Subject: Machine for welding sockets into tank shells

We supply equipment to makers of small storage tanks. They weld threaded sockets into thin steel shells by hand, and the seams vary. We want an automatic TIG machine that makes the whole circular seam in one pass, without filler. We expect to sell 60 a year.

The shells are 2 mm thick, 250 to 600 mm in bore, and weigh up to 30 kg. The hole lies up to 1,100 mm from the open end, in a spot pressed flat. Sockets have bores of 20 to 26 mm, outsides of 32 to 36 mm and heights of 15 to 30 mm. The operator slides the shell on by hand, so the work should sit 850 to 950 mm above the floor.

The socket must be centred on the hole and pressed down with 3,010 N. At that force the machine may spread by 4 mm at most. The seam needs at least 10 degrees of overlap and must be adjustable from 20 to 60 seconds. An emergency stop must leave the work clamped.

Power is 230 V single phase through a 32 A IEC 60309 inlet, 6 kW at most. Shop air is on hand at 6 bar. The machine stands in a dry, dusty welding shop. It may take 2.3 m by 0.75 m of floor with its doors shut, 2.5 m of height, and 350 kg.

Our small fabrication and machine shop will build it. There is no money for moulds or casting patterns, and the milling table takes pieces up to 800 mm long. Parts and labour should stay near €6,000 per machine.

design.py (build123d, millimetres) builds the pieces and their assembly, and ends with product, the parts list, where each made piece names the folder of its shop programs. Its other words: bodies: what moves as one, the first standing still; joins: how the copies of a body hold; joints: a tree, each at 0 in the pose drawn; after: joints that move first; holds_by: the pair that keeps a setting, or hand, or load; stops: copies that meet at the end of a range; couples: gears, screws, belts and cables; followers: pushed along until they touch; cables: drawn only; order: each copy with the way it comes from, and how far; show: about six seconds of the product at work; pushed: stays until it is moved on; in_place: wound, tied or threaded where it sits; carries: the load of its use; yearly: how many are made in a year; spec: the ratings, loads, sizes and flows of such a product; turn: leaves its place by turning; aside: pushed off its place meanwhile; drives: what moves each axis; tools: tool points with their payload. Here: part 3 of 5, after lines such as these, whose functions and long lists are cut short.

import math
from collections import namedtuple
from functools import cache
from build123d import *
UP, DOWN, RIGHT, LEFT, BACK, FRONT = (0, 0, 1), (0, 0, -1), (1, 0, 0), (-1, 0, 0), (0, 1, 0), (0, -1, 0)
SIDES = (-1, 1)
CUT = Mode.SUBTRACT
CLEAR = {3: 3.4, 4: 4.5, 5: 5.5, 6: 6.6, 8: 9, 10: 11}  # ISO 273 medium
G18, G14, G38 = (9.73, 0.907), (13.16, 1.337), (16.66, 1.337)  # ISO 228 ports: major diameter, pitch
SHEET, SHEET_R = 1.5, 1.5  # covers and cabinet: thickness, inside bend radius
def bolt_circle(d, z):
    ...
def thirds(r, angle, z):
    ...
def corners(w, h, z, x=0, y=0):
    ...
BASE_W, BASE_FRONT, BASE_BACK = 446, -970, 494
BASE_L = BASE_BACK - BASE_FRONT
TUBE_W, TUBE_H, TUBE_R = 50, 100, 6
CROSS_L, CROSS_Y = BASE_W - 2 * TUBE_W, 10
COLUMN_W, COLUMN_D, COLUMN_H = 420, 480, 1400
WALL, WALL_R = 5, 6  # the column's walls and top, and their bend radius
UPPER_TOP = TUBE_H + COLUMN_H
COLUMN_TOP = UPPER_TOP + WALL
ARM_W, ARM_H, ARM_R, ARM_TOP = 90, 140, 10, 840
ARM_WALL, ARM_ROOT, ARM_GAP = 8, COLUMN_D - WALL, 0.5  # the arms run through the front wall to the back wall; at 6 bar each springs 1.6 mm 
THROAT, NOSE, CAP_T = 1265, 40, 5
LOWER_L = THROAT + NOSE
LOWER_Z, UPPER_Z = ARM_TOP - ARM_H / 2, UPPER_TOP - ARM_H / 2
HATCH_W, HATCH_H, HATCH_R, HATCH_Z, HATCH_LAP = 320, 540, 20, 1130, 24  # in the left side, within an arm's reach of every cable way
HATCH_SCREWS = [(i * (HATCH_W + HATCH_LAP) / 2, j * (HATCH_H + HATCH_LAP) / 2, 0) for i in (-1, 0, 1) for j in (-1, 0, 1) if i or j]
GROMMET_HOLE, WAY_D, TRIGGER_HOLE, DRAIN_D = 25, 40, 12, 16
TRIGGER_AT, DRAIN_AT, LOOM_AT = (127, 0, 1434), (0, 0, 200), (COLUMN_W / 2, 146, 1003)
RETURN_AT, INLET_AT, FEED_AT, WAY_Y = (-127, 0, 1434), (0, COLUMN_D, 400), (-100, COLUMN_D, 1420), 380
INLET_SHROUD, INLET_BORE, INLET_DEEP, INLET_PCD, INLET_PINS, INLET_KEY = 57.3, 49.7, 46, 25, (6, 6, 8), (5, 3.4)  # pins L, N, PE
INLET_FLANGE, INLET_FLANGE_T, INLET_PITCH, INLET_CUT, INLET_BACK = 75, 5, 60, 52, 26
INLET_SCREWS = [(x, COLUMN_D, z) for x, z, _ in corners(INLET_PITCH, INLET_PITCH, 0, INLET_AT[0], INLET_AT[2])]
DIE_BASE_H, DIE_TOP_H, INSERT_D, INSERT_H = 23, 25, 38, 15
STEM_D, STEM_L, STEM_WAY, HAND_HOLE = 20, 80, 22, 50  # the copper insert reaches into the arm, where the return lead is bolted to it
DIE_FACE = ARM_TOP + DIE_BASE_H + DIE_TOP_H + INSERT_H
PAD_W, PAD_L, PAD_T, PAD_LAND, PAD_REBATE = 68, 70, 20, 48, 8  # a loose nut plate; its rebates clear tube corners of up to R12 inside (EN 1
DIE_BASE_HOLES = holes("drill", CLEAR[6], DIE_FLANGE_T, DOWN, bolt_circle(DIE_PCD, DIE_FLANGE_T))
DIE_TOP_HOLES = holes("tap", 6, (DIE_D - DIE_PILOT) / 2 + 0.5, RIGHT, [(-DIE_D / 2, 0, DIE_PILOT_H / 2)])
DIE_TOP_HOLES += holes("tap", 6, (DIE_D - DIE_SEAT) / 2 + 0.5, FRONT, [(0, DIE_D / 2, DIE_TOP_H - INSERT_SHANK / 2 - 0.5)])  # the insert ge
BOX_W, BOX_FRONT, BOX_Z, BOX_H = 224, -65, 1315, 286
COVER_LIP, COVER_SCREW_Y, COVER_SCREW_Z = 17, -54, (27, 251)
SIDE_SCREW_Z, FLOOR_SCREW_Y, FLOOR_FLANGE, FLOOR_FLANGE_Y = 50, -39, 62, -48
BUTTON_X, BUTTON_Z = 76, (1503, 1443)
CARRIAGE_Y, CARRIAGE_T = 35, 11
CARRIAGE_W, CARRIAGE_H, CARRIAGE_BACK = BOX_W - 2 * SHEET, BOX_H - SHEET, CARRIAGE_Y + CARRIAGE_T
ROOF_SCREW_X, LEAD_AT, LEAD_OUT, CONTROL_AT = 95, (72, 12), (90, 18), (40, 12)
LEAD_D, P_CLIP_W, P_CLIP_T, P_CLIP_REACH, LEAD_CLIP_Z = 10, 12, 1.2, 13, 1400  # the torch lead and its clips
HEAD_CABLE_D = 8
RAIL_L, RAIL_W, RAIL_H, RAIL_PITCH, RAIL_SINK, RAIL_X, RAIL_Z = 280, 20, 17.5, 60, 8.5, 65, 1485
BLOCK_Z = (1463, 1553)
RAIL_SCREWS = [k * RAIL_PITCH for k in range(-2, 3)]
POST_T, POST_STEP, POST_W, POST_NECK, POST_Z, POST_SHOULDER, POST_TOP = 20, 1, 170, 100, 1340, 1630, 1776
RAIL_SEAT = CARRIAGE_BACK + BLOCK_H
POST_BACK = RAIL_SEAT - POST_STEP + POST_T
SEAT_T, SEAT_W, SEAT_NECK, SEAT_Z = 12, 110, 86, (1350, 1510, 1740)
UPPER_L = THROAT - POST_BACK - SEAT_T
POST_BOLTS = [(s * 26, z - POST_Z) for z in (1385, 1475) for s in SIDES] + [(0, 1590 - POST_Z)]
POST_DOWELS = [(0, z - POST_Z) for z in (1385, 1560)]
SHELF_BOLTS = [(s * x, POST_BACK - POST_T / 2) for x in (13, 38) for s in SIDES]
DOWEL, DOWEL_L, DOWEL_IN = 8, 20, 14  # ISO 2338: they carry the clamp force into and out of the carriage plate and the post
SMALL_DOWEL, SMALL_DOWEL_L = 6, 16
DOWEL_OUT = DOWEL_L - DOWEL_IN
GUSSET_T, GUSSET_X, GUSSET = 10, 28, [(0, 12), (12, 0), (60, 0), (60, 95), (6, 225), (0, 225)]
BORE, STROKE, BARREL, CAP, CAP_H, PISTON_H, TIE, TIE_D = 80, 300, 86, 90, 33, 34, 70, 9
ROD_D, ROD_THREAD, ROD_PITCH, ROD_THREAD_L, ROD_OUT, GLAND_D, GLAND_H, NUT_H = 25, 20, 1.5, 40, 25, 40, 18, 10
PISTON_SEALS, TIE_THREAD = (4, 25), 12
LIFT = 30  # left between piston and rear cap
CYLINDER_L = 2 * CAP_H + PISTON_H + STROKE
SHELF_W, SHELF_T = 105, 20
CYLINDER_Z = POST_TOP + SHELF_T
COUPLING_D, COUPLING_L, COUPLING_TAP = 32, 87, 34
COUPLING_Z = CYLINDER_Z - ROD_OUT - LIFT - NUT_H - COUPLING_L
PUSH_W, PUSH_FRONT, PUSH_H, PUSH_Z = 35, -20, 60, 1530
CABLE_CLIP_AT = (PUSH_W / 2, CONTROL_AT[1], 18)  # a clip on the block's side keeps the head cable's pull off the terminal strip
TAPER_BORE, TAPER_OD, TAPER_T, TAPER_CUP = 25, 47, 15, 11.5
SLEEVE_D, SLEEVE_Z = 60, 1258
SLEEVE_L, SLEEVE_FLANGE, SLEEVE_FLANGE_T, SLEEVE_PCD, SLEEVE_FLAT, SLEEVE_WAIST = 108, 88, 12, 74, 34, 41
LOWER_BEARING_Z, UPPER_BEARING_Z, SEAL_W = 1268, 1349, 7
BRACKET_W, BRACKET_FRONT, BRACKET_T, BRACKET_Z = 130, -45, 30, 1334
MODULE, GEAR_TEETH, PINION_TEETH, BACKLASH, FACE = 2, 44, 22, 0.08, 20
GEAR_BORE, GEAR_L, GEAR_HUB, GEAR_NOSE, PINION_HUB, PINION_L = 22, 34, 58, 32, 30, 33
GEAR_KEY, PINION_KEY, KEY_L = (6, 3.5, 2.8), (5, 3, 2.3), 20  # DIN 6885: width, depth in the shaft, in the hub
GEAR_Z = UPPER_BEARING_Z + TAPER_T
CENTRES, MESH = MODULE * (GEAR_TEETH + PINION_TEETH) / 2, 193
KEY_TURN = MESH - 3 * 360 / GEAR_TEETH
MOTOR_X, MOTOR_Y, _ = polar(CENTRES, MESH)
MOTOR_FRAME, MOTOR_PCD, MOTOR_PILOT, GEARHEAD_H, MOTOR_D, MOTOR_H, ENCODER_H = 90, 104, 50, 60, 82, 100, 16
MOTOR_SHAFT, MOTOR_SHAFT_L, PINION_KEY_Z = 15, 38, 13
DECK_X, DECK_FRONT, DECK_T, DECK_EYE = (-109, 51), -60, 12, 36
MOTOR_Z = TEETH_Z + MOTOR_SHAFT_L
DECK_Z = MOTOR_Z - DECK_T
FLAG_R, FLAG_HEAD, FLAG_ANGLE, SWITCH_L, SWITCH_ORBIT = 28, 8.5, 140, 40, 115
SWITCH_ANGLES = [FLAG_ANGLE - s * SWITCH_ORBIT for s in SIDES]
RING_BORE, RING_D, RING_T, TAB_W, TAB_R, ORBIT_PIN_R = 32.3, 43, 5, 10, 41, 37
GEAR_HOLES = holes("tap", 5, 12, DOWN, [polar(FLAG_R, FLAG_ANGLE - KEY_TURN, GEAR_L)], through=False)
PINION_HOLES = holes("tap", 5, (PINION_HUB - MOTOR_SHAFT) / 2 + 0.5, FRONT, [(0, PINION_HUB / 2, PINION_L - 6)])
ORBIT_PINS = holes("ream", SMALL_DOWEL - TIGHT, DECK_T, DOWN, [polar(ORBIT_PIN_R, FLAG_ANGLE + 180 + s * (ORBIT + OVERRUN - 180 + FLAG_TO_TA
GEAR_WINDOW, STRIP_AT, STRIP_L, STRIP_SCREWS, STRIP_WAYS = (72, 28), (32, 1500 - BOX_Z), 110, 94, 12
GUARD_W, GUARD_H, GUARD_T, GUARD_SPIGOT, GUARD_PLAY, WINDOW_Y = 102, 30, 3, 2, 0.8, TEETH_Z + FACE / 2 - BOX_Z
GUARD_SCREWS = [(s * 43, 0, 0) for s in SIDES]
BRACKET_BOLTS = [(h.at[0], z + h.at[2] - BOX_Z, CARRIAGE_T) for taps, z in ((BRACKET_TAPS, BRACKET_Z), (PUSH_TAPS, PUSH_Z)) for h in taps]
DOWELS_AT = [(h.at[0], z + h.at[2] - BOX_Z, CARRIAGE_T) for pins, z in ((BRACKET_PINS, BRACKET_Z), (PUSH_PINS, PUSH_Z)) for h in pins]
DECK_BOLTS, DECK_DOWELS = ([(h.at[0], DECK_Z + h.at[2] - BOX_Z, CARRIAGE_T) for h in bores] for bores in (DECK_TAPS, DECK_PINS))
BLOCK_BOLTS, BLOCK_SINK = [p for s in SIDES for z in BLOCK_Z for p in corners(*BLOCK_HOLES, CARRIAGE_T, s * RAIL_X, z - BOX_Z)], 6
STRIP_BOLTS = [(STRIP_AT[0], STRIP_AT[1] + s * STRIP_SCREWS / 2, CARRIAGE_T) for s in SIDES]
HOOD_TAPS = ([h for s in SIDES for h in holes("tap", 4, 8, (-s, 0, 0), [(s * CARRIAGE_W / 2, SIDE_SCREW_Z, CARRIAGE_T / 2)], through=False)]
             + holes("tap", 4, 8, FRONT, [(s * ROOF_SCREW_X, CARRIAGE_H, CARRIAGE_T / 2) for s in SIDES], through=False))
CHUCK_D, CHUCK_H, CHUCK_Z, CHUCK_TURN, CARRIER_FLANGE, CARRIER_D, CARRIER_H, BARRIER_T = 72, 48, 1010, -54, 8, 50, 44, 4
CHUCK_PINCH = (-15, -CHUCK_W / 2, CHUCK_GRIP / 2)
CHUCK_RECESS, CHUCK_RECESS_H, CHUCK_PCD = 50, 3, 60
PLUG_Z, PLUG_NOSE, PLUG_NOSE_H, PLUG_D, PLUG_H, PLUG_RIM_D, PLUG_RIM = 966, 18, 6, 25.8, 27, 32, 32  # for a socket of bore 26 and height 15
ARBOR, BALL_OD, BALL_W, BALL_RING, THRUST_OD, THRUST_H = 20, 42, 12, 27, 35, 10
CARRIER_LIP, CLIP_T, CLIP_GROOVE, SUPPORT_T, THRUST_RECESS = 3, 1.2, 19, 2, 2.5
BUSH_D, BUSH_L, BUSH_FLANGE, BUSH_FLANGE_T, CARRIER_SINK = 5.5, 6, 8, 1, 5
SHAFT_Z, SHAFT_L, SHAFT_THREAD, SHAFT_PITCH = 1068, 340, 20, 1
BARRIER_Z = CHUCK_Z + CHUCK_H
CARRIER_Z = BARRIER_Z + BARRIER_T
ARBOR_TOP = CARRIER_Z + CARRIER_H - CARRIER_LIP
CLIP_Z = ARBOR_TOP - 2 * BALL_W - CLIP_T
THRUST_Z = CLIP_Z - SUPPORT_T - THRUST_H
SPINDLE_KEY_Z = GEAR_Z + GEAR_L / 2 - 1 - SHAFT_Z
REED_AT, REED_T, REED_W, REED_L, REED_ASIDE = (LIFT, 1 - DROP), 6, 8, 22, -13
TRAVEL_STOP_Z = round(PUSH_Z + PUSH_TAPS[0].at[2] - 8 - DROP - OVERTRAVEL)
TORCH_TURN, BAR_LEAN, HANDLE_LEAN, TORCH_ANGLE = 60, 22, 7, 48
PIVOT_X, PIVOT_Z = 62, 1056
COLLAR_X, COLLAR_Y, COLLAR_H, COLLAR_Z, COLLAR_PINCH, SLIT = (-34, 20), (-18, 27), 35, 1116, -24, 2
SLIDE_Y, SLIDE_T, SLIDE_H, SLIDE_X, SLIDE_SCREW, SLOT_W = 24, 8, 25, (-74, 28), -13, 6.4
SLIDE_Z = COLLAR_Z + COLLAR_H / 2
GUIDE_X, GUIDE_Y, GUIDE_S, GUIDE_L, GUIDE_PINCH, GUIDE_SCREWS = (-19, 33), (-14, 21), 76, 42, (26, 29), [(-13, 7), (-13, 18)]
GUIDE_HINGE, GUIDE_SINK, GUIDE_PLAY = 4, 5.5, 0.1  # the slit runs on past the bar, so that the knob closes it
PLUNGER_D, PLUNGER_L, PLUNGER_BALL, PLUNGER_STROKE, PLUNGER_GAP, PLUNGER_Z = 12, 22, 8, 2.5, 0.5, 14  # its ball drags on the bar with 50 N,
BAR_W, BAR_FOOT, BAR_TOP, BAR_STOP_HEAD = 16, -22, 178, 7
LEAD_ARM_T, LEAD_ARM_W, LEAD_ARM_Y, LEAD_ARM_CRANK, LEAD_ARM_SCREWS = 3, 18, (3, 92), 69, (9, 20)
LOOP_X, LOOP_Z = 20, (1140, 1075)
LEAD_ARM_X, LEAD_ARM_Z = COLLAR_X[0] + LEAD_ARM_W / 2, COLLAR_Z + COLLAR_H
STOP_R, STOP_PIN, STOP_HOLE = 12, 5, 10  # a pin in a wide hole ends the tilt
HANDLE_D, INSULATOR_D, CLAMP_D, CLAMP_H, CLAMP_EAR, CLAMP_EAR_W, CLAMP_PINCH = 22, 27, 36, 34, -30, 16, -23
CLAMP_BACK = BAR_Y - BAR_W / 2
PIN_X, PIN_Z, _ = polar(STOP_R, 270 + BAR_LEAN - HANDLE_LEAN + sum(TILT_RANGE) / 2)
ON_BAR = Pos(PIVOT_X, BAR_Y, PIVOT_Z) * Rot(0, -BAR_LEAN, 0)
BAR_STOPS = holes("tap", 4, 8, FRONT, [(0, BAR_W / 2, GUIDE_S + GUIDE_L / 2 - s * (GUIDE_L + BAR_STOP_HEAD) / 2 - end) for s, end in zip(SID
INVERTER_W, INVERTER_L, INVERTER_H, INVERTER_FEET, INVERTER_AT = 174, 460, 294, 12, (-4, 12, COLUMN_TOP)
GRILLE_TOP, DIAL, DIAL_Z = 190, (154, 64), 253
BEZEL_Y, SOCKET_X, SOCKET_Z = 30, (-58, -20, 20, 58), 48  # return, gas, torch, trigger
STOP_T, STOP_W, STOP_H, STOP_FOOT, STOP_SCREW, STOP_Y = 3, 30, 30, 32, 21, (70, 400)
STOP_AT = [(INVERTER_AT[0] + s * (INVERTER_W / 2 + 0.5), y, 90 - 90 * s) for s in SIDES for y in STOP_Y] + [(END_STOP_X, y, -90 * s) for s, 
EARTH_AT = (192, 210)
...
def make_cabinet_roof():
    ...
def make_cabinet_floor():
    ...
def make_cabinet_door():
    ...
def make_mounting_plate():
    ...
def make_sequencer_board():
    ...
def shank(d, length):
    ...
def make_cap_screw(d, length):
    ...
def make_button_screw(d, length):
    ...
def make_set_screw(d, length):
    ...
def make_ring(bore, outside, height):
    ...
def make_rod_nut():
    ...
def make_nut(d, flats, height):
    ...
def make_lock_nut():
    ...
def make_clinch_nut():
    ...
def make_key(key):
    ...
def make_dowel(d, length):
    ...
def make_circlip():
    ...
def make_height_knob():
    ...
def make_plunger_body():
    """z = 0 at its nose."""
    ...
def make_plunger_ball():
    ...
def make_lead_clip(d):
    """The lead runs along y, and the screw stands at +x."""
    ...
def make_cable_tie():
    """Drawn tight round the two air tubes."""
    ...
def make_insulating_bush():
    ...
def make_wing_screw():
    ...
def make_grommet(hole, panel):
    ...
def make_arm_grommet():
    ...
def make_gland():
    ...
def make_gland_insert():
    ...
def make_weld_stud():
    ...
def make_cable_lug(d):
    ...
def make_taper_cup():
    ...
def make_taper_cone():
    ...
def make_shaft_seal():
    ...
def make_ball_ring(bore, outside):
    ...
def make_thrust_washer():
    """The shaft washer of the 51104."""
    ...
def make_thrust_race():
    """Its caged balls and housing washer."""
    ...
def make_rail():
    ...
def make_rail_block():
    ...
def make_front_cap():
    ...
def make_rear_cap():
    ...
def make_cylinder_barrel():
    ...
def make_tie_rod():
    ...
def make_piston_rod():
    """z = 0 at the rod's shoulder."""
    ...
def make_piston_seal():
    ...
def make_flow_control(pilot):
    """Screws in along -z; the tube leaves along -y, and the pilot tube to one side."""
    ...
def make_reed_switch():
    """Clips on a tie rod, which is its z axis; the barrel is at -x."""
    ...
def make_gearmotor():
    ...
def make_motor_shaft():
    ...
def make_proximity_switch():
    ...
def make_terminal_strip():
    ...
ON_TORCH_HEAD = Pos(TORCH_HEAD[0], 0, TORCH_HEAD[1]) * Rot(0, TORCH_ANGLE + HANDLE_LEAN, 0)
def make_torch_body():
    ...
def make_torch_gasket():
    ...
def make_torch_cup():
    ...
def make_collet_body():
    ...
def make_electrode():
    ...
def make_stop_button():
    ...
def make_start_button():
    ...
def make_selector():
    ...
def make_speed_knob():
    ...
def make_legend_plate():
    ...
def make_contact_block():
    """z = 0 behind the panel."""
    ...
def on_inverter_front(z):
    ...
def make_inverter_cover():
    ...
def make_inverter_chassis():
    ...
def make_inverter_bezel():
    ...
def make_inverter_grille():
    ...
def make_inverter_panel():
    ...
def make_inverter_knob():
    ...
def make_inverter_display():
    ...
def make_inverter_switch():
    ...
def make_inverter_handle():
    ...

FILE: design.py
# Boards, heat sinks, transformer and fan
def make_inverter_board():
    """The upright main board with its capacitors, and the control board across its top; z = 0 on the chassis."""
    with BuildPart() as board:
        block((-72, -70), (50, 420), (0, 250))
        block((-70, 60), (60, 220), (220, 222))
        rods(35, 50, RIGHT, [(-70, y, 205) for y in (290, 335, 380)])
        with Locations((0, 140, 225)), GridLocations(36, 44, 3, 3):
            Box(10, 24, 6)
    return board.part


def make_inverter_heat_sink():
    with BuildPart() as sink:
        block((0, 8), (0, 190), (0, 66))
        with Locations(*[(40, 95, 1 + 8 * k) for k in range(9)]):
            Box(80, 190, 2)
    return sink.part


def make_inverter_transformer():
    with BuildPart() as transformer:
        block(84, 30, (0, 84))
        disc(62, 14, 70)
    return transformer.part


def make_inverter_fan():
    with BuildPart() as fan:
        rounded(120, 120, 6, 0, 25)
        disc(114, 0, 25, CUT)
        disc(42, 0, 25)
        block(116, 5, (0, 3))
        with Locations((0, 0, 14)), PolarLocations(36, 7):
            Box(36, 22, 1.5, rotation=(35, 0, 0))
    return fan.part


def make_plug(d):
    with BuildPart() as plug:
        turn([(9, -14), (10, -13), (10, 0), (d, 0), (d, 14), (0.65 * d, 28)])
    return plug.part


# ---- Duct and air parts; those on the arm's side have x toward the column, y up, z outward
def make_duct():
    length = DUCT_Y[1] - DUCT_Y[0]
    with BuildPart() as duct:
        block(DUCT_W, DUCT_Y, (0, DUCT_H))
        block(DUCT_W - 2 * DUCT_WALL, DUCT_Y, (DUCT_WALL, DUCT_H), CUT)
        for s in SIDES:  # grooves for the lid's beads
            block((s * (DUCT_W / 2 - 0.5), s * DUCT_W), DUCT_Y, (DUCT_H - 5, DUCT_H - 3), CUT)
        with Locations((0, sum(DUCT_Y) / 2, DUCT_H / 2)), GridLocations(1, DUCT_PITCH, 1, int(length / DUCT_PITCH) - 1):
            Box(DUCT_W, 6, DUCT_H - 18, mode=CUT)
        with BuildSketch():
            with Locations(*[(0, y) for y in DUCT_SCREWS]):
                SlotOverall(DUCT_SLOT, CLEAR[4], rotation=90)
        extrude(amount=DUCT_WALL, mode=CUT)
    return duct.part


def make_duct_lid():
    w = DUCT_W / 2
    half = [(w, 0), (w, -3), (w - 0.5, -3.2), (w - 0.5, -4), (w, -5), (w + 1.2, -5), (w + 1.2, DUCT_WALL)]
    with BuildPart() as lid:
        prism(Plane.XZ, half + [(-x, z) for x, z in half[::-1]], (-DUCT_Y[1], -DUCT_Y[0]))
    return lid.part


VALVE_PORTS = [((-VALVE_BODY[0] / 2, s * VALVE_OUTLET, VALVE_BODY[2] / 2), LEFT) for s in SIDES] + [((VALVE_BODY[0] / 2, 0, VALVE_BODY[2] / 2), RIGHT)]
VALVE_VENTS = [((VALVE_BODY[0] / 2, s * VALVE_EXHAUST, VALVE_BODY[2] / 2), RIGHT) for s in SIDES]
AIR_PORTS = [((s * (AIR_PITCH + AIR_BLOCK) / 2, 0, AIR_OUT), (s, 0, 0)) for s in SIDES]
GAUGE_PORT, BOWL_THREAD = ((AIR_PITCH / 2, 0, AIR_OUT + AIR_BLOCK / 2), UP), (35, 1.5)
BOWL_PORTS = [((s * AIR_PITCH / 2, -16, AIR_OUT), FRONT) for s in SIDES]


def make_valve():
    with BuildPart() as valve:
        block(*VALVE_BODY[:2], (0, VALVE_BODY[2]))
        for ports, (d, _) in ((VALVE_PORTS, G14), (VALVE_VENTS, G18)):
            for at, out in ports:
                rods(d, 11, -Vector(out), [at], CUT)
        rods(4.3, VALVE_BODY[2], UP, [(*at, 0) for at in VALVE_SCREWS], CUT)
    return valve.part


def make_valve_coil():
    """Both pilot coils, side by side under one plug; y = 0 on the valve's end."""
    with BuildPart() as coil:
        block(30, (0, 14), (1, 21))
        for s in SIDES:
            block((s * 0.5, s * 14.5), (14, 49), (0.5, 22))
        block(22, (16, 42), (22, 44))  # plug
    return coil.part


def make_valve_cap():
    """Houses the centring springs; y = 0 on the valve's other end."""
    with BuildPart() as cap:
        block(30, (-8, 0), (1, 21))
    return cap.part


def make_air_unit():
    """Lubricator in front, filter-regulator behind, on one bracket."""
    x = AIR_PITCH / 2
    with BuildPart() as unit:
        block(24, 66, (0, 3))
        block(AIR_PITCH - AIR_BLOCK, 26, (0, AIR_OUT + 14))
        with Locations((-x, 0, AIR_OUT), (x, 0, AIR_OUT)):
            Box(AIR_BLOCK, 32, AIR_BLOCK)
        rods(34, 20, BACK, [(x, 16, AIR_OUT)])
        rods(28, 48, BACK, [(x, 16, AIR_OUT)])  # pressure knob
        rods(18, 22, BACK, [(-x, 16, AIR_OUT)])  # sight dome
        for ports, (d, _), depth in ((AIR_PORTS, G14, 11), ([GAUGE_PORT], G18, 11), (BOWL_PORTS, BOWL_THREAD, 8)):
            for at, out in ports:
                rods(d, depth, -Vector(out), [at], CUT)
        rods(CLEAR[4], 3, UP, [(*at, 0) for at in AIR_SCREWS], CUT)
    return unit.part


def make_air_bowl():
    with BuildPart() as bowl:
        turn([(8, -72), (8, -64), (24, -61), (33, -50), (35, -2), (37, -2), (37, 0), (BOWL_THREAD[0], 0), (BOWL_THREAD[0], 7)], [(0, -72), (0, -59), (22, -58), (29, -49), (31, 7)])
    return bowl.part


def make_gauge():
    with BuildPart() as gauge:
        turn(shank(G18[0], 8) + [(12, 0), (12, 6), (38, 6), (40, 8), (40, 22)])
        disc(36, 20, 22, CUT)
        block(1.2, (-3, 12), (20, 21))
        with Locations((0, 0, 20)), PolarLocations(15, 11, -45, 297):
            Box(3, 0.6, 0.6, mode=CUT)
    return gauge.part


def make_fitting():
    with BuildPart() as fitting:
        turn(shank(G14[0], 8) + [(13, 0), (13, 14), (11, 14), (11, 16), (14, 16), (14, 18)], [(6, -8), (6, 3), (AIR_TUBE + 0.2, 3), (AIR_TUBE + 0.2, 18)])
        hexagon(15, 0, 3)
        disc(6, 0, 3, CUT)
    return fitting.part


def make_silencer():
    with BuildPart() as silencer:
        turn(shank(G18[0], 6) + [(10, 0), (10, 4), (7, 15)])
        hexagon(12, 0, 4)
    return silencer.part


def make_tube_clip():
    with BuildPart() as clip:
        block(10, (-28, 6), (0, 2))
        block(10, (-28, -6), (0, 13))
        rods(AIR_TUBE + 0.4, 10, RIGHT, [(-5, y, 7) for y in CLIP_TUBES], CUT)
        disc(CLEAR[4], 0, 2, CUT)
    return clip.part


# ---- Cabinet fittings
def make_din_rail():
    half = [(13.5, 0), (13.5, 6.5), (17.5, 6.5), (17.5, 7.5), (12.5, 7.5), (12.5, 1)]
    with BuildPart() as rail:
        prism(Plane.YZ, half + [(-y, z) for y, z in half[::-1]], (-DIN_L / 2, DIN_L / 2))
        rods(CLEAR[4], 1, UP, [(x, 0, 0) for x in DIN_SCREWS], CUT)
    return rail.part


def din_case(w, h, shoulder, depth, poles):
    """A case that hooks behind the rail's lips, with a row of terminal screws above and below."""
    block(w, h, (4, shoulder))
    block(w, min(45, h - 26), (shoulder, depth))
    block(w, 35, (6.5, 7.5), CUT)
    block(w, 33.6, (4, 6.5), CUT)
    with Locations((0, 0, shoulder)), GridLocations(w / poles, h - 13, poles, 2):
        Cylinder(2.2, 8, mode=CUT)


def make_breaker():
    with BuildPart() as breaker:
        din_case(36, 82, 52, 74, 2)
        block(32, (2, 10), (74, 84))
    return breaker.part


def make_contactor():
    with BuildPart() as contactor:
        din_case(45, 76, 66, 88, 4)
    return contactor.part


def make_terminals():
    with BuildPart() as row:
        din_case(62, 46, 42, 48, 10)
    return row.part


def make_power_supply():
    with BuildPart() as supply:
        din_case(40, 124, 116, 118, 4)
    return supply.part


def make_hinge_leaf():
    """The pin lies along y. The foot spans the gutter from wall to rim; the gooseneck lets the door's lip pass, and stops it."""
    wall, rim, floor = SHEET - HINGE_IN, (CABINET_W - RIM_W) / 2 - HINGE_IN, GUTTER_Z - DOOR_FACE + HINGE_IN
    with BuildPart() as leaf:
        prism(Plane.XZ, [(0, -2.5), (13, -2.5), (13, -7), (7, -14), (wall, -14), (wall, floor), (rim, floor), (rim, 2.5), (0, 2.5)], (0, 20))
        rods(8, 20, FRONT, [(0, 0, 0)])
        rods(4.9, 12, BACK, [(0, 0, 0)])
    return leaf.part


def make_hinge_socket():
    with BuildPart() as socket:
        rods(9, 16, BACK, [(0, 0, 0)])
        block((-2, 12), (0, 16), (3, HINGE_IN - SHEET))
        rods(5, 13, BACK, [(0, 0, 0)], CUT)
    return socket.part


def make_door_gasket():
    """At its free thickness; z = 0 on the door's inside."""
    with BuildPart() as gasket:
        with BuildSketch():
            Rectangle(RIM_W - SHEET + GASKET_W, RIM_H - SHEET + GASKET_W)
            Rectangle(RIM_W - SHEET - GASKET_W, RIM_H - SHEET - GASKET_W, mode=CUT)
        extrude(amount=-GASKET_T)
    return gasket.part


def make_latch_housing():
    w, h = LATCH_CUT
    with BuildPart() as housing:
        rounded(w + 6, h + 10, 4, 0, 2.5)
        block(w - 0.2, h - 0.2, (-16, 0))
        for s in SIDES:  # barbs behind the door
            prism(Plane.XZ, [(s * (w / 2 - 1), -SHEET), (s * (w / 2 + 0.5), -SHEET), (s * (w / 2 - 1), -8)], (-12, 12))
        block(w - 4, (-h / 2 + 4, 14), (-12, 2.5), CUT)
        rods(8, 20, DOWN, [(0, LATCH_AXIS, 3)], CUT)
    return housing.part


def make_latch_spindle():
    with BuildPart() as spindle:
        turn([(13, CAM_Z), (13, -16), (7.9, -16), (7.9, 2.5), (16, 2.5), (15, 5)])
        block(8, 8, (CAM_Z - CAM_T + 0.3, CAM_Z))
        disc(4, CAM_Z - CAM_T, CAM_Z + 7, CUT)
        block(2, 10, (3.5, 5), CUT)
    return spindle.part


def make_latch_cam():
    with BuildPart() as cam:
        prism(Plane.YZ, [(-9, -CAM_T), (9, -CAM_T), (9, -1.5), (5, 0), (-5, 0), (-9, -1.5)], (-8, CAM_L))  # its ramps draw the door on to the gasket
        block(8.1, 8.1, (-CAM_T, 0), CUT)
    return cam.part


def make_mains_inlet():
    """The earth pin and the key are at +y."""
    face, (key_w, key_h) = INLET_FLANGE_T + INLET_DEEP, INLET_KEY
    with BuildPart() as inlet:
        rounded(INLET_FLANGE, INLET_FLANGE, 6, 0, INLET_FLANGE_T)
        turn([(INLET_CUT - 1, -INLET_BACK), (INLET_CUT - 1, 0), (INLET_SHROUD, 0), (INLET_SHROUD, face)])
        block(key_w, (0, INLET_SHROUD / 2 + key_h), (0, face - 4))
        disc(INLET_BORE, INLET_FLANGE_T, face, CUT)
        for d, at in zip(INLET_PINS, thirds(INLET_PCD / 2, 210, INLET_FLANGE_T)):
            rods(d, INLET_DEEP - 1, UP, [at])
        rods(CLEAR[4], INLET_FLANGE_T, UP, corners(INLET_PITCH, INLET_PITCH, 0), CUT)
    return inlet.part


# ---- Places
def facing(at, out):
    """The place of a screw or fitting that seats at a point, with its head toward out."""
    return Plane(at, z_dir=out).location


def on_axis(z, angle=0):
    return Pos(0, -THROAT, z) * Rot(0, 0, angle)


def in_hole(hole, proud=0):
    return facing(Vector(hole.at) - Vector(hole.along) * proud, -Vector(hole.along))

UPRIGHT, SIDEWAYS, OVER = Rot(90, 0, 0), Plane.YZ.location, Rot(180, 0, 0)
ON_BOX, ON_CYLINDER, ON_TORCH = on_axis(BOX_Z), on_axis(CYLINDER_Z), on_axis(0, TORCH_TURN)
ON_CARRIAGE = ON_BOX * Pos(0, CARRIAGE_BACK, 0) * UPRIGHT
ON_GUARD = ON_CARRIAGE * Pos(0, WINDOW_Y, -GUARD_T)
ON_CABLE_CLIP = on_axis(PUSH_Z) * Plane(CABLE_CLIP_AT, FRONT, RIGHT).location
ON_POST = on_axis(POST_Z) * Pos(0, POST_BACK, 0) * UPRIGHT
ON_HATCH = Pos(-COLUMN_W / 2, COLUMN_D / 2, HATCH_Z) * SIDEWAYS * OVER
ON_INLET = Pos(INLET_AT) * Rot(-90, 0, 0)
ON_RAILS = [Pos(s * RAIL_X, RAIL_SEAT - THROAT, RAIL_Z) * UPRIGHT for s in SIDES]
ON_MOTOR = on_axis(MOTOR_Z) * Pos(MOTOR_X, MOTOR_Y, 0)
ON_PINION = ON_MOTOR * Pos(0, 0, -MOTOR_SHAFT_L) * Rot(0, 0, MESH + 180 / PINION_TEETH)
ON_SWITCHES = [on_axis(DECK_Z, a) * Pos(FLAG_R, 0, 0) for a in SWITCH_ANGLES]
ON_BUTTONS = [Pos(BUTTON_X, BOX_FRONT - THROAT, z) * UPRIGHT for z in BUTTON_Z]
ON_CHUCK, ON_CARRIER, ON_DIE_TOP = on_axis(CHUCK_Z, CHUCK_TURN), on_axis(CARRIER_Z, CHUCK_TURN), on_axis(ARM_TOP + DIE_BASE_H)
ON_HEIGHT_BAR = ON_TORCH * ON_BAR
ON_CLAMP = ON_TORCH * Pos(PIVOT_X, 0, PIVOT_Z) * Rot(0, -HANDLE_LEAN, 0)
ON_LEAD_CLIPS = [ON_CARRIAGE * Pos(LEAD_OUT[0], LEAD_CLIP_Z - BOX_Z, CARRIAGE_T)] + [ON_TORCH * Plane((LOOP_X, LEAD_ARM_Y[1], z), (0, 0, s), BACK).location for s, z in zip(SIDES, LOOP_Z)]
ON_INVERTER = Pos(INVERTER_AT)
ON_CHASSIS, ON_DIAL = ON_INVERTER * Pos(0, 0, INVERTER_FEET + 3), ON_INVERTER * on_inverter_front(DIAL_Z)
ON_SOCKETS = [ON_INVERTER * Pos(x, 2, SOCKET_Z) * UPRIGHT for x in SOCKET_X]
ON_VALVE, ON_AIR, ON_CLIP = (Pos(ARM_W / 2, *at) * SIDEWAYS for at in (VALVE_AT, AIR_AT, CLIP_AT))
ON_PORTS = [ON_CYLINDER * Pos(0, CAP / 2, z) * Rot(0, 0, 180) * UPRIGHT * Rot(0, 0, a) for z, a in ((CAP_H / 2, -90), (CYLINDER_L - CAP_H / 2, 0))]
ON_REEDS = [ON_CYLINDER * Pos(-TIE / 2, TIE / 2, CAP_H + STROKE - LIFT + (PISTON_H - REED_L) / 2 + z) * Rot(0, 0, 135) for z in REED_AT]
ON_CABINET = Pos(COLUMN_W / 2, *CABINET_AT) * SIDEWAYS
ON_PANEL, ON_DOOR = ON_CABINET * Pos(0, 0, SPACER_H + PANEL_T), ON_CABINET * Pos(0, 0, DOOR_FACE)
ON_DIN, ON_BOARD = ON_PANEL * Pos(0, DIN_Y, 0), ON_PANEL * Pos(*BOARD_AT, STANDOFF_H - PANEL_T)
ON_HINGES = [ON_DOOR * Pos(HINGE_IN - CABINET_W / 2, y, -HINGE_IN) for y in HINGE_Y]
ON_LATCH = ON_DOOR * Pos(LATCH_AT[0], LATCH_AT[1] + LATCH_AXIS, 0)
ON_GLANDS = [ON_CABINET * Pos(x, -CABINET_H / 2, z) * UPRIGHT for x, z in GLANDS_AT]
ON_STUDS = [Pos(*EARTH_AT, COLUMN_TOP) * Rot(0, 0, 180), ON_CABINET * Pos(CABINET_STUD_AT[0], SHEET - CABINET_H / 2, CABINET_STUD_AT[1]) * Rot(-90, 0, 180),
            ON_DOOR * Pos(*DOOR_STUD_AT, -SHEET) * OVER * Rot(0, 0, -90)]  # frame, cabinet, door
ON_EARTHS = [stud * Pos(0, 0, 1) for stud in ON_STUDS]
ON_RETURN = Plane((0, -THROAT, DIE_FACE - INSERT_H - STEM_L), x_dir=BACK, z_dir=DOWN).location

if __name__ == "__main__":
    taper_cup, taper_cone, rod_nut, fitting = make_taper_cup(), make_taper_cone(), make_rod_nut(), make_fitting()
    base_rail, base_end, gusset, stop = make_base_rail(), make_base_end(), make_gusset(), make_inverter_stop()
    rail, rail_block, contact_block, clinch_nut, gland = make_rail(), make_rail_block(), make_contact_block(), make_clinch_nut(), make_gland()
    tapers = [on_axis(LOWER_BEARING_Z + TAPER_T) * OVER, on_axis(UPPER_BEARING_Z)]
    chuck_bearings = [on_axis(ARBOR_TOP - k * BALL_W) for k in (1, 2)]
    hub_screws = [ON_CARRIER * Pos(at) for at in thirds(CHUCK_PCD / 2, 0, CARRIER_FLANGE - CARRIER_SINK)]
    plunger = ON_HEIGHT_BAR * facing((0, BAR_W / 2 + PLUNGER_GAP, GUIDE_S + PLUNGER_Z), FRONT)
    stops = [Pos(x, y, COLUMN_TOP) * Rot(0, 0, angle) for x, y, angle in STOP_AT]
    cover_screws = [ON_BOX * facing((s * (BOX_W / 2 + SHEET), COVER_SCREW_Y, z), (s, 0, 0)) for s in SIDES for z in COVER_SCREW_Z]
    floor_screws = [ON_BOX * facing((s * BOX_W / 2, FLOOR_SCREW_Y, SIDE_SCREW_Z), (s, 0, 0)) for s in SIDES]
    door_controls = [ON_DOOR * Pos(*at) for at in (KNOB_AT, *SELECTORS_AT)]
    assembly = Compound(children=[
        *[Pos(s * (BASE_W - TUBE_W) / 2, BASE_BACK - BASE_L / 2, TUBE_H / 2) * Rot(0, 0, 90 - 90 * s) * base_rail for s in SIDES],  # Base rail
        *[Pos(0, y - s * TUBE_W / 2, TUBE_H / 2) * Rot(0, 0, 90 * s) * base_end for s, y in zip(SIDES, (BASE_FRONT, BASE_BACK))],  # Base end
        Pos(0, CROSS_Y, TUBE_H / 2) * Rot(0, 0, 90) * make_cross_tube(),  # Cross tube-1
        Pos(0, 0, TUBE_H) * make_column_shell(),  # Column shell-1
        Pos(-COLUMN_W / 2, COLUMN_D / 2, TUBE_H) * SIDEWAYS * make_column_side(),  # Column side-1
        Pos(0, 0, UPPER_TOP) * make_column_top(),  # Column top-1
        ON_HATCH * make_hatch_cover(),  # Hatch cover-1
        *[ON_HATCH * Pos(x, y, SHEET) * make_button_screw(6, 10) for x, y, _ in HATCH_SCREWS],  # Hatch screw
        Pos(0, 0, LOWER_Z) * make_lower_arm(),  # Lower arm-1
        Pos(0, 0, UPPER_Z) * make_upper_arm(),  # Upper arm-1
        Pos(0, -LOWER_L, LOWER_Z) * UPRIGHT * make_arm_cap(),  # Arm cap-1
        on_axis(ARM_TOP - ARM_WALL - PAD_T) * make_die_pad(),  # Die pad-1
        ON_POST * Pos(0, 0, -SEAT_T) * make_post_seat(),  # Post seat-1
        ON_POST * make_post(),  # Post-1
        *[ON_POST * Pos(*at, POST_T) * make_cap_screw(8, 30) for at in POST_BOLTS],  # Post screw
        *[ON_POST * Pos(*at, -DOWEL_L / 2) * make_dowel(DOWEL, DOWEL_L) for at in POST_DOWELS],  # Post dowel
        *[Pos(s * GUSSET_X - GUSSET_T / 2, -UPPER_L, UPPER_TOP) * SIDEWAYS * gusset for s in SIDES],  # Gusset
        on_axis(POST_TOP) * make_shelf(),  # Shelf-1
        *[ON_CYLINDER * Pos(*at) * make_cap_screw(10, 40) for at in SHELF_BOLTS],  # Shelf screw
        on_axis(TRAVEL_STOP_Z) * Pos(0, POST_BACK - POST_T, 0) * make_travel_stop(),  # Travel stop-1
        Pos(0, LUG_Y, UPPER_TOP) * UPRIGHT * make_duct_lug(),  # Duct lug-1
        on_axis(ARM_TOP) * make_die_base(),  # Die base-1
        ON_DIE_TOP * make_die_top(),  # Die top-1
        on_axis(DIE_FACE - INSERT_H) * make_die_insert(),  # Die insert-1
        *[on_axis(ARM_TOP) * in_hole(h) * make_cap_screw(6, 35) for h in DIE_BASE_HOLES],  # Die screw
        *[ON_DIE_TOP * in_hole(h, 16.5 - h.depth) * make_set_screw(6, 16) for h in DIE_TOP_HOLES],  # Die set screw
        *[place * rail for place in ON_RAILS],  # Rail
        *[place * Pos(0, y, RAIL_H - RAIL_SINK) * make_cap_screw(5, 20) for place in ON_RAILS for y in RAIL_SCREWS],  # Rail screw
        *[place * Pos(0, z - RAIL_Z, 0) * rail_block for place in ON_RAILS for z in BLOCK_Z],  # Rail block
        ON_CYLINDER * make_front_cap(),  # Cylinder front cap-1
        ON_CYLINDER * Pos(0, 0, CAP_H) * make_cylinder_barrel(),  # Cylinder barrel-1
        ON_CYLINDER * Pos(0, 0, CYLINDER_L - CAP_H) * make_rear_cap(),  # Cylinder rear cap-1
        *[ON_CYLINDER * Pos(at) * make_tie_rod() for at in corners(TIE, TIE, CAP_H)],  # Tie rod
        ON_CYLINDER * Pos(0, 0, -ROD_OUT - LIFT) * make_piston_rod(),  # Piston rod-1
        *[ON_CYLINDER * Pos(0, 0, CAP_H + STROKE - LIFT + z) * make_piston_seal() for z in PISTON_SEALS],  # Piston seal
        *[ON_CYLINDER * facing(at, DOWN) * make_cap_screw(10, 35) for at in corners(TIE, TIE, -SHELF_T)],  # Cylinder screw
        ON_PORTS[0] * make_flow_control(LEFT),  # Check valve-1
        ON_PORTS[1] * make_flow_control(RIGHT),  # Flow control-1
        *[place * make_reed_switch() for place in ON_REEDS],  # Reed switch
        *[on_axis(z) * rod_nut for z in (COUPLING_Z - NUT_H, COUPLING_Z + COUPLING_L)],  # Rod nut
        on_axis(COUPLING_Z) * make_coupling(),  # Coupling-1
        on_axis(PUSH_Z + PUSH_H) * make_push_stud(),  # Push stud-1
        on_axis(PUSH_Z) * make_push_block(),  # Push block-1
        ON_CABLE_CLIP * make_lead_clip(HEAD_CABLE_D),  # Cable clip-1
        ON_CABLE_CLIP * Pos(P_CLIP_REACH, 0, 2 * P_CLIP_T) * make_cap_screw(5, 8),  # Cable clip screw-1
        ON_CARRIAGE * make_carriage_plate(),  # Carriage plate-1
        *[ON_CARRIAGE * Pos(x, y, z - BLOCK_SINK) * make_cap_screw(5, 10) for x, y, z in BLOCK_BOLTS],  # Block screw
        *[ON_CARRIAGE * facing((x, y, 0), DOWN) * make_cap_screw(10, 25) for x, y, _ in BRACKET_BOLTS],  # Bracket screw
        *[ON_CARRIAGE * facing((x, y, 0), DOWN) * make_cap_screw(6, 20) for x, y, _ in DECK_BOLTS],  # Deck screw
        *[ON_CARRIAGE * Pos(x, y, z - DOWEL_OUT) * make_dowel(DOWEL, DOWEL_L) for x, y, z in DOWELS_AT],  # Dowel
        *[ON_CARRIAGE * Pos(x, y, z - DOWEL_OUT) * make_dowel(SMALL_DOWEL, SMALL_DOWEL_L) for x, y, z in DECK_DOWELS],  # Deck dowel
        ON_GUARD * make_gear_guard(),  # Gear guard-1
        *[ON_GUARD * facing(at, DOWN) * make_button_screw(4, 10) for at in GUARD_SCREWS],  # Guard screw
        on_axis(BRACKET_Z) * make_spindle_bracket(),  # Spindle bracket-1
        on_axis(SLEEVE_Z) * make_sleeve(),  # Sleeve-1
        *[on_axis(BRACKET_Z) * Pos(at) * make_cap_screw(6, 40) for at in bolt_circle(SLEEVE_PCD, BRACKET_T)],  # Sleeve screw
        *[place * taper_cup for place in tapers],  # Spindle bearing outer ring
        *[place * taper_cone for place in tapers],  # Spindle bearing inner ring
        on_axis(SLEEVE_Z) * make_shaft_seal(),  # Shaft seal-1
        on_axis(SHAFT_Z, KEY_TURN) * make_spindle(),  # Spindle-1
        on_axis(SHAFT_Z + SPINDLE_KEY_Z, KEY_TURN) * Pos(GEAR_BORE / 2 - GEAR_KEY[1], 0, 0) * make_key(GEAR_KEY),  # Gear key-1
        on_axis(GEAR_Z, KEY_TURN) * make_gear(),  # Gear-1
        on_axis(GEAR_Z + GEAR_L) * make_lock_nut(),  # Lock nut-1
        on_axis(GEAR_Z, KEY_TURN) * in_hole(GEAR_HOLES[0]) * make_cap_screw(5, 10),  # Flag screw-1
        on_axis(GEAR_Z + GEAR_L, FLAG_ANGLE + 180) * make_stop_ring(),  # Stop ring-1
        *[on_axis(DECK_Z - RING_T) * Pos(h.at[:2]) * make_dowel(SMALL_DOWEL, SMALL_DOWEL_L) for h in ORBIT_PINS],  # Orbit pin
        on_axis(DECK_Z) * make_motor_deck(),  # Motor deck-1
        ON_MOTOR * make_gearmotor(),  # Gearmotor-1
        ON_PINION * Pos(0, 0, MOTOR_SHAFT_L) * make_motor_shaft(),  # Gearmotor shaft-1
        ON_PINION * Pos(MOTOR_SHAFT / 2 - PINION_KEY[1], 0, PINION_KEY_Z) * make_key(PINION_KEY),  # Pinion key-1
        ON_PINION * make_pinion(),  # Pinion-1
        ON_PINION * in_hole(PINION_HOLES[0], 8 - (PINION_HUB - MOTOR_SHAFT) / 2) * make_set_screw(5, 8),  # Pinion set screw-1
        *[ON_MOTOR * Pos(at) * make_cap_screw(6, 70) for at in bolt_circle(MOTOR_PCD, GEARHEAD_H)],  # Motor screw
        *[place * make_proximity_switch() for place in ON_SWITCHES],  # Proximity switch
        *[place * Pos(0, 0, DECK_T) * make_nut(8, 13, 4) for place in ON_SWITCHES],  # Switch nut
        ON_CARRIAGE * Pos(*STRIP_AT, CARRIAGE_T) * make_terminal_strip(),  # Terminal strip-1
        *[ON_CARRIAGE * Pos(x, y, z + 6) * make_button_screw(3, 12) for x, y, z in STRIP_BOLTS],  # Strip screw
        ON_BOX * make_head_hood(),  # Head hood-1
        ON_BOX * make_hood_side(),  # Hood side-1
        ON_BOX * make_head_floor(),  # Head floor-1
        ON_BOX * make_head_cover(),  # Head cover-1
        *[place * OVER * clinch_nut for place in [screw * Pos(0, 0, -2 * SHEET) for screw in cover_screws + floor_screws] + [ON_DIN * Pos(x, 0, -PANEL_T) for x in DIN_SCREWS]],  # Clinch nut
        *[place * make_cap_screw(4, 8) for place in cover_screws + floor_screws + [ON_CARRIAGE * in_hole(h, SHEET) for h in HOOD_TAPS]],  # Cover screw
        *[ON_BOX * place * make_grommet(GROMMET_HOLE, SHEET) for place in (Pos(*LEAD_AT, BOX_H), Pos(*CONTROL_AT, BOX_H), Pos(*LEAD_OUT) * OVER)],  # Head grommet
        ON_BUTTONS[0] * make_stop_button(),  # Stop button-1
        ON_BUTTONS[1] * make_start_button(),  # Start button-1
        ON_BUTTONS[0] * Pos(0, 0, -SHEET) * contact_block,  # Stop contacts-1
        ON_BUTTONS[1] * Pos(0, 0, -SHEET) * contact_block,  # Start contacts-1
        ON_CARRIER * make_hub_carrier(),  # Hub carrier-1
        on_axis(BARRIER_Z, CHUCK_TURN) * make_insulating_plate(),  # Insulating plate-1
        *[place * make_insulating_bush() for place in hub_screws],  # Insulating bush
        *[place * Pos(0, 0, BUSH_FLANGE_T) * make_cap_screw(4, 16) for place in hub_screws],  # Hub screw
        ON_CHUCK * make_chuck(),  # Chuck-1
        ON_CHUCK * facing(CHUCK_PINCH, FRONT) * make_cap_screw(6, 25),  # Chuck screw-1
        *[place * make_ball_ring(BALL_RING + 0.1, BALL_OD) for place in chuck_bearings],  # Chuck bearing outer ring
        *[place * make_ball_ring(ARBOR, BALL_RING) for place in chuck_bearings],  # Chuck bearing inner ring
        on_axis(CLIP_Z) * make_circlip(),  # Circlip-1
        on_axis(CLIP_Z - SUPPORT_T) * make_ring(ARBOR + 0.1, 28, SUPPORT_T),  # Support washer-1
        on_axis(THRUST_Z + THRUST_H) * OVER * make_thrust_washer(),  # Thrust bearing shaft washer-1
        on_axis(THRUST_Z + THRUST_H) * OVER * make_thrust_race(),  # Thrust bearing race-1
        on_axis(PLUG_Z) * make_centring_plug(),  # Centring plug-1
        on_axis(COLLAR_Z, TORCH_TURN) * make_torch_collar(),  # Torch collar-1
        ON_TORCH * facing((COLLAR_PINCH, COLLAR_Y[0], SLIDE_Z), FRONT) * make_cap_screw(6, 30),  # Collar screw-1
        on_axis(LEAD_ARM_Z, TORCH_TURN) * make_lead_arm(),  # Lead arm-1
        *[ON_TORCH * Pos(LEAD_ARM_X, y, LEAD_ARM_Z + LEAD_ARM_T) * make_button_screw(4, 10) for y in LEAD_ARM_SCREWS],  # Lead arm screw
        *[place * make_lead_clip(LEAD_D) for place in ON_LEAD_CLIPS],  # Lead clip
        *[place * Pos(P_CLIP_REACH, 0, 2 * P_CLIP_T) * make_cap_screw(5, 8) for place in ON_LEAD_CLIPS],  # Lead clip screw
        ON_TORCH * Pos(0, SLIDE_Y + SLIDE_T, SLIDE_Z) * UPRIGHT * make_radial_slide(),  # Radial slide-1
        ON_TORCH * facing((SLIDE_SCREW, SLIDE_Y + SLIDE_T, SLIDE_Z), BACK) * make_ring(6.4, 12, 1.6),  # Slide washer-1
        ON_TORCH * facing((SLIDE_SCREW, SLIDE_Y + SLIDE_T + 1.6, SLIDE_Z), BACK) * make_cap_screw(6, 20),  # Slide screw-1
        ON_HEIGHT_BAR * Pos(0, 0, GUIDE_S) * make_height_guide(),  # Height guide-1
        *[ON_HEIGHT_BAR * facing((x, GUIDE_Y[0] + GUIDE_SINK - SLIDE_T, GUIDE_S + z), FRONT) * make_cap_screw(5, 10) for x, z in GUIDE_SCREWS],  # Guide screw
        ON_HEIGHT_BAR * facing((GUIDE_PINCH[0], GUIDE_Y[0], GUIDE_S + GUIDE_PINCH[1]), FRONT) * make_height_knob(),  # Height knob-1
        plunger * make_plunger_body(),  # Ball plunger body-1
        plunger * Pos(0, 0, PLUNGER_GAP - PLUNGER_STROKE) * make_plunger_ball(),  # Ball plunger ball-1
        ON_HEIGHT_BAR * make_height_bar(),  # Height bar-1
        *[ON_HEIGHT_BAR * in_hole(h) * make_cap_screw(4, 6) for h in BAR_STOPS],  # Bar stop screw
        ON_HEIGHT_BAR * facing((0, BAR_W / 2, 0), BACK) * make_cap_screw(6, 25),  # Pivot screw-1
        ON_CLAMP * make_torch_clamp(),  # Torch clamp-1
        ON_CLAMP * facing((PIN_X, CLAMP_BACK - 8, PIN_Z), BACK) * make_dowel(STOP_PIN, 16),  # Stop pin-1
        ON_CLAMP * Pos(CLAMP_EAR_W / 2, CLAMP_PINCH, 0) * Rot(0, 90, 0) * make_wing_screw(),  # Wing screw-1
        ON_CLAMP * Pos(0, 0, -CLAMP_H / 2) * make_insulator(),  # Insulator-1
        ON_CLAMP * make_torch_body(),  # Torch body-1
        ON_CLAMP * ON_TORCH_HEAD * make_torch_gasket(),  # Torch gasket-1
        ON_CLAMP * ON_TORCH_HEAD * make_torch_cup(),  # Torch cup-1
        ON_CLAMP * ON_TORCH_HEAD * make_collet_body(),  # Collet body-1
        ON_CLAMP * ON_TORCH_HEAD * make_electrode(),  # Electrode-1
        *[place * stop for place in stops],  # Inverter stop
        *[place * Pos(STOP_SCREW, 0, STOP_T) * make_button_screw(6, 10) for place in stops],  # Stop screw
        *[place * make_weld_stud() for place in ON_STUDS],  # Earth stud
        *[place * make_cable_lug(6) for place in ON_EARTHS],  # Earth lug
        *[place * Pos(0, 0, 2) * make_ring(6.4, 11, 0.7) for place in ON_EARTHS],  # Earth washer
        *[place * Pos(0, 0, 2.7) * Rot(0, 0, 30) * make_nut(6, 10, 5.2) for place in ON_EARTHS],  # Earth nut
        Pos(EARTH_WAY) * make_grommet(TRIGGER_HOLE, WALL),  # Earth grommet-1
        ON_INVERTER * make_inverter_chassis(),  # Inverter chassis-1
        ON_INVERTER * make_inverter_cover(),  # Inverter cover-1
        ON_INVERTER * make_inverter_bezel(),  # Inverter bezel-1
        ON_INVERTER * make_inverter_grille(),  # Inverter grille-1
        ON_DIAL * make_inverter_panel(),  # Inverter panel-1
        *[ON_DIAL * Pos(x, -18) * make_inverter_knob() for x in (20, 56)],  # Inverter knob
        ON_DIAL * Pos(-32, -4) * make_inverter_display(),  # Inverter display-1
        ON_DIAL * Pos(22, 15) * make_inverter_switch(),  # Inverter switch-1
        ON_INVERTER * Pos(0, INVERTER_L / 2, INVERTER_H) * make_inverter_handle(),  # Inverter handle-1
        ON_CHASSIS * make_inverter_board(),  # Inverter board-1
        *[ON_CHASSIS * Pos(-70, 210, z) * make_inverter_heat_sink() for z in (10, 90)],  # Inverter heat sink
        ON_CHASSIS * Pos(10, 130, 0) * make_inverter_transformer(),  # Inverter transformer-1
        ON_CHASSIS * Pos(0, INVERTER_L - 3, 68) * UPRIGHT * make_inverter_fan(),  # Inverter fan-1
        *[ON_SOCKETS[k] * make_plug(24) for k in (0, 2)],  # Weld plug
        *[ON_SOCKETS[k] * make_plug(16) for k in (1, 3)],  # Small plug
        ON_RETURN * make_cable_lug(8),  # Return lug-1
        ON_RETURN * Pos(0, 0, 2) * make_ring(8.4, 18, 2),  # Return washer-1
        ON_RETURN * Pos(0, 0, 4) * make_cap_screw(8, 20),  # Return screw-1
        Pos(0, 0, UPPER_TOP) * make_duct(),  # Duct-1
        Pos(0, 0, UPPER_TOP + DUCT_H) * make_duct_lid(),  # Duct lid-1
        *[Pos(0, y, UPPER_TOP + DUCT_WALL) * make_button_screw(4, 8) for y in DUCT_SCREWS],  # Duct screw
        ON_VALVE * make_valve(),  # Valve-1
        ON_VALVE * Pos(0, VALVE_BODY[1] / 2) * make_valve_coil(),  # Valve coil-1
        ON_VALVE * Pos(0, -VALVE_BODY[1] / 2) * make_valve_cap(),  # Valve cap-1
        *[ON_VALVE * Pos(*at, VALVE_BODY[2]) * make_cap_screw(4, 30) for at in VALVE_SCREWS],  # Valve screw

        *[ON_VALVE * facing(*port) * make_silencer() for port in VALVE_VENTS],  # Silencer
        *[unit * facing(*port) * fitting for unit, ports in ((ON_VALVE, VALVE_PORTS), (ON_AIR, AIR_PORTS)) for port in ports],  # Air fitting
        ON_AIR * make_air_unit(),  # Regulator-1
        *[ON_AIR * facing(at, BACK) * make_air_bowl() for at, _ in BOWL_PORTS],  # Regulator bowl
        ON_AIR * Pos(GAUGE_PORT[0]) * make_gauge(),  # Regulator gauge-1
        *[ON_AIR * Pos(*at, 3) * make_cap_screw(4, 10) for at in AIR_SCREWS],  # Regulator screw
        ON_CLIP * make_tube_clip(),  # Tube clip-1
        ON_CLIP * Pos(0, 0, 2) * make_cap_screw(4, 8),  # Clip screw-1
        Pos(TUBE_TIE_AT) * make_cable_tie(),  # Cable tie-1
        facing(LOOM_AT, RIGHT) * make_grommet(WAY_D, WALL),  # Loom grommet-1
        *[facing((0, WAY_Y, z), out) * make_grommet(WAY_D, ARM_WALL) for z, out in ((ARM_TOP, UP), (UPPER_TOP - ARM_H, DOWN))],  # Way grommet
        facing(TRIGGER_AT, FRONT) * make_grommet(TRIGGER_HOLE, WALL),  # Trigger grommet-1
        facing((0, LUG_Y - WALL, UPPER_TOP + LUG_HOLE_Z), FRONT) * make_grommet(LUG_HOLE, WALL),  # Lug grommet-1
        *[facing(*way) * make_grommet(GROMMET_HOLE, WALL) for way in ((RETURN_AT, FRONT), (FEED_AT, BACK))],  # Column grommet
        Pos(*ARM_EXIT, UPPER_TOP) * make_arm_grommet(),  # Arm grommet-1
        facing((ARM_W / 2, *VALVE_WAY), RIGHT) * make_grommet(TRIGGER_HOLE, ARM_WALL),  # Valve grommet-1
        ON_INLET * make_mains_inlet(),  # Mains inlet-1
        *[facing((x, y + INLET_FLANGE_T, z), BACK) * make_cap_screw(4, 12) for x, y, z in INLET_SCREWS],  # Inlet screw
        ON_CABINET * make_cabinet_body(),  # Cabinet body-1
        ON_CABINET * Pos(0, CABINET_H / 2) * UPRIGHT * make_cabinet_roof(),  # Cabinet roof-1
        ON_CABINET * Pos(0, SHEET - CABINET_H / 2) * UPRIGHT * make_cabinet_floor(),  # Cabinet floor-1
        ON_CABINET * Pos(0, 0, GUTTER_Z - SHEET) * make_cabinet_frame(),  # Cabinet frame-1
        *[ON_CABINET * Pos(0, 0, GUTTER_Z) * Rot(0, 0, angle) * make_cabinet_rim() for angle in (0, 180)],  # Cabinet rim
        *[place * gland for place in ON_GLANDS],  # Gland
        *[place * Pos(0, 0, -SHEET) * OVER * make_nut(20, 26, 5) for place in ON_GLANDS],  # Gland nut
        ON_GLANDS[2] * make_gland_insert(),  # Gland insert-1
        *[ON_CABINET * Pos(x, y, SHEET) * make_cap_screw(5, 8) for x, y, _ in CABINET_SCREWS],  # Cabinet screw
        *[ON_CABINET * Pos(at) * make_ring(5, SPACER_D, SPACER_H) for at in PANEL_SCREWS],  # Panel standoff
        ON_PANEL * Pos(0, 0, -PANEL_T) * make_mounting_plate(),  # Mounting plate-1
        *[ON_PANEL * Pos(at) * make_cap_screw(5, 8) for at in PANEL_SCREWS],  # Panel screw
        ON_DIN * make_din_rail(),  # DIN rail-1
        *[ON_DIN * Pos(x, 0, 1) * make_button_screw(4, 6) for x in DIN_SCREWS],  # DIN screw
        ON_DIN * Pos(BREAKER_X, 0) * make_breaker(),  # Breaker-1
        ON_DIN * Pos(CONTACTOR_X, 0) * make_contactor(),  # Contactor-1
        ON_DIN * Pos(TERMINALS_X, 0) * make_terminals(),  # Terminals-1
        ON_DIN * Pos(SUPPLY_X, 0) * make_power_supply(),  # Power supply-1
        *[ON_BOARD * Pos(x, y, -STANDOFF_H) * make_ring(3, STANDOFF_D, STANDOFF_H) for x, y, _ in BOARD_SCREWS],  # Standoff
        ON_BOARD * make_sequencer_board(),  # Sequencer board-1
        *[ON_BOARD * Pos(x, y, BOARD_T) * make_button_screw(3, 6) for x, y, _ in BOARD_SCREWS],  # Board screw
        *[place * make_hinge_leaf() for place in ON_HINGES],  # Hinge leaf
        *[place * make_hinge_socket() for place in ON_HINGES],  # Hinge socket
        ON_DOOR * make_cabinet_door(),  # Cabinet door-1
        ON_DOOR * Pos(0, 0, -SHEET) * make_door_gasket(),  # Door gasket-1
        door_controls[0] * make_speed_knob(),  # Speed knob-1
        door_controls[1] * make_legend_plate(),  # Legend plate-1
        *[place * Pos(0, 0, z) * make_selector() for place, z in zip(door_controls[1:], (LEGEND[2], 0))],  # Selector
        door_controls[0] * Pos(0, 0, -SHEET) * contact_block,  # Potentiometer-1
        *[place * Pos(0, 0, -SHEET) * contact_block for place in door_controls[1:]],  # Selector contacts
        ON_DOOR * Pos(*LATCH_AT) * make_latch_housing(),  # Latch housing-1
        ON_LATCH * make_latch_spindle(),  # Latch spindle-1
        ON_LATCH * Pos(0, 0, CAM_Z) * make_latch_cam(),  # Latch cam-1
        ON_LATCH * Pos(0, 0, CAM_Z - CAM_T) * OVER * make_ring(4.3, 12, 1),  # Cam washer-1
        ON_LATCH * Pos(0, 0, CAM_Z - CAM_T - 1) * OVER * make_button_screw(4, 8),  # Cam screw-1
    ])


# ---- The product
def copies(name, last, first=1):
    return [f"{name}-{k}" for k in range(first, last + 1)]


def one_each(*names):
    return [f"{name}-1" for name in names]


def spot(place, *at):
    return list((place * Pos(*at) if at else place).position)


def heading(place, way=UP):
    return list((place * Pos(way)).position - place.position)


def thread(d, pitch, start, end, male=False):
    """Ends given as single numbers lie on the piece's z axis."""
    start, end = (p if isinstance(p, (tuple, Vector)) else (0, 0, p) for p in (start, end))
    return {"male": male, "d": d, "pitch": pitch, "from": list(start), "to": list(end)}


def threads_of(bores):
    """A pinch screw's thread begins across the slit from its clearance hole."""
    free = lambda h: max((o.depth + SLIT / 2 for o in bores if o.at == h.at and o.d > h.d), default=0)
    return [thread(h.d, h.pitch, *(Vector(h.at) + Vector(h.along) * s for s in (free(h), h.depth))) for h in bores if h.kind == "tap"]


def port_threads(ports, size, depth=11):
    return [thread(*size, at, Vector(at) - Vector(out) * depth) for at, out in ports]


def made(material, finish, **pieces):
    """Pieces by folder, each with the threads that are cut in it."""
    return {folder.replace("_", " ").capitalize(): {"folder": folder, "material": material, "finish": finish, "threads": threads} for folder, threads in pieces.items()}


def bought(name, material, finish, grams, threads=(), **more):
    return {"bought": name, "material": material, "finish": finish, "grams": grams, "threads": list(threads), **more}


def put(names, way=None, travel=60):
    return {"put": [names] if isinstance(names, str) else names, **({"from": list(way), "travel": travel} if way else {})}


def group(name, *steps):
    return {"group": name, "steps": list(steps)}


def joined(how, first, *others):
    return [[first, other, how] for other in others]


def via(body, place, at, way=None):
    return [body, spot(place, *at), way and heading(place, way)]


def fixed(at, way=None):
    return via("frame", Pos(), at, way)


def in_head(at, way=None):
    return via("head", on_axis(0), at, way)


def in_cabinet(at, way=None):
    return via("frame", ON_CABINET, at, way)


def round_spindle(at):
    return via("spindle", ON_TORCH, at)


def run(*spots, on=fixed):
    return map(on, spots)


def cable(d, finish, *points):
    """Between its ends, a point without a direction takes the one that bends the cable least."""
    spans = [Vector(b[1]) - Vector(a[1]) for a, b in zip(points, points[1:])]
    ways = [Vector(way or spans[k]).normalized() for k, (_, _, way) in enumerate(points)]
    for k in [k for k, (_, _, way) in enumerate(points) if not way] * 5:
        ways[k] = sum(((3 * span.normalized() - way) / span.length for span, way in ((spans[k - 1], ways[k - 1]), (spans[k], ways[k + 1]))), Vector()).normalized()
    return {"d": d, "finish": finish, "through": [[body, at, list(way)] for (body, at, _), way in zip(points, ways)]}


def inside(sheath, d, finish, before, after=()):
    """A core or hose that runs in a sheath, and on from its ends."""
    return cable(d, finish, *before, *sheath, *after)


def on_terminal(pole, edge, way):
    """Poles 0 to 2 are L (2 is fused), 3 and 4 are N, the rest PE."""
    return in_cabinet((TERMINALS_X + 6.2 * (pole - 4.5), DIN_Y + 23 * edge, 38), way)


def in_lug(body, place):
    return [via(body, place, (x, 0, 4.5), LEFT) for x in (25, 16)]


def into_column(gland, aside, y, z):
    """Down through a gland, and round into the column's side at y, z off the grommet's middle."""
    x0, y0, z0 = LOOM_AT
    return [via("frame", ON_GLANDS[gland], (*aside, -14), UP), via("frame", ON_GLANDS[gland], (*aside, 26), UP), fixed((x0 + 6, y0 + y, z0 + z), LEFT), fixed((x0 - 12, y0 + y, z0 + z), LEFT)]


def on_board(plug, aside=0):
    x, edge = BOARD_PLUGS[plug]
    return via("frame", ON_BOARD, (x + aside, edge * (BOARD_H / 2 - 2), BOARD_T + 4), (0, edge, 0))
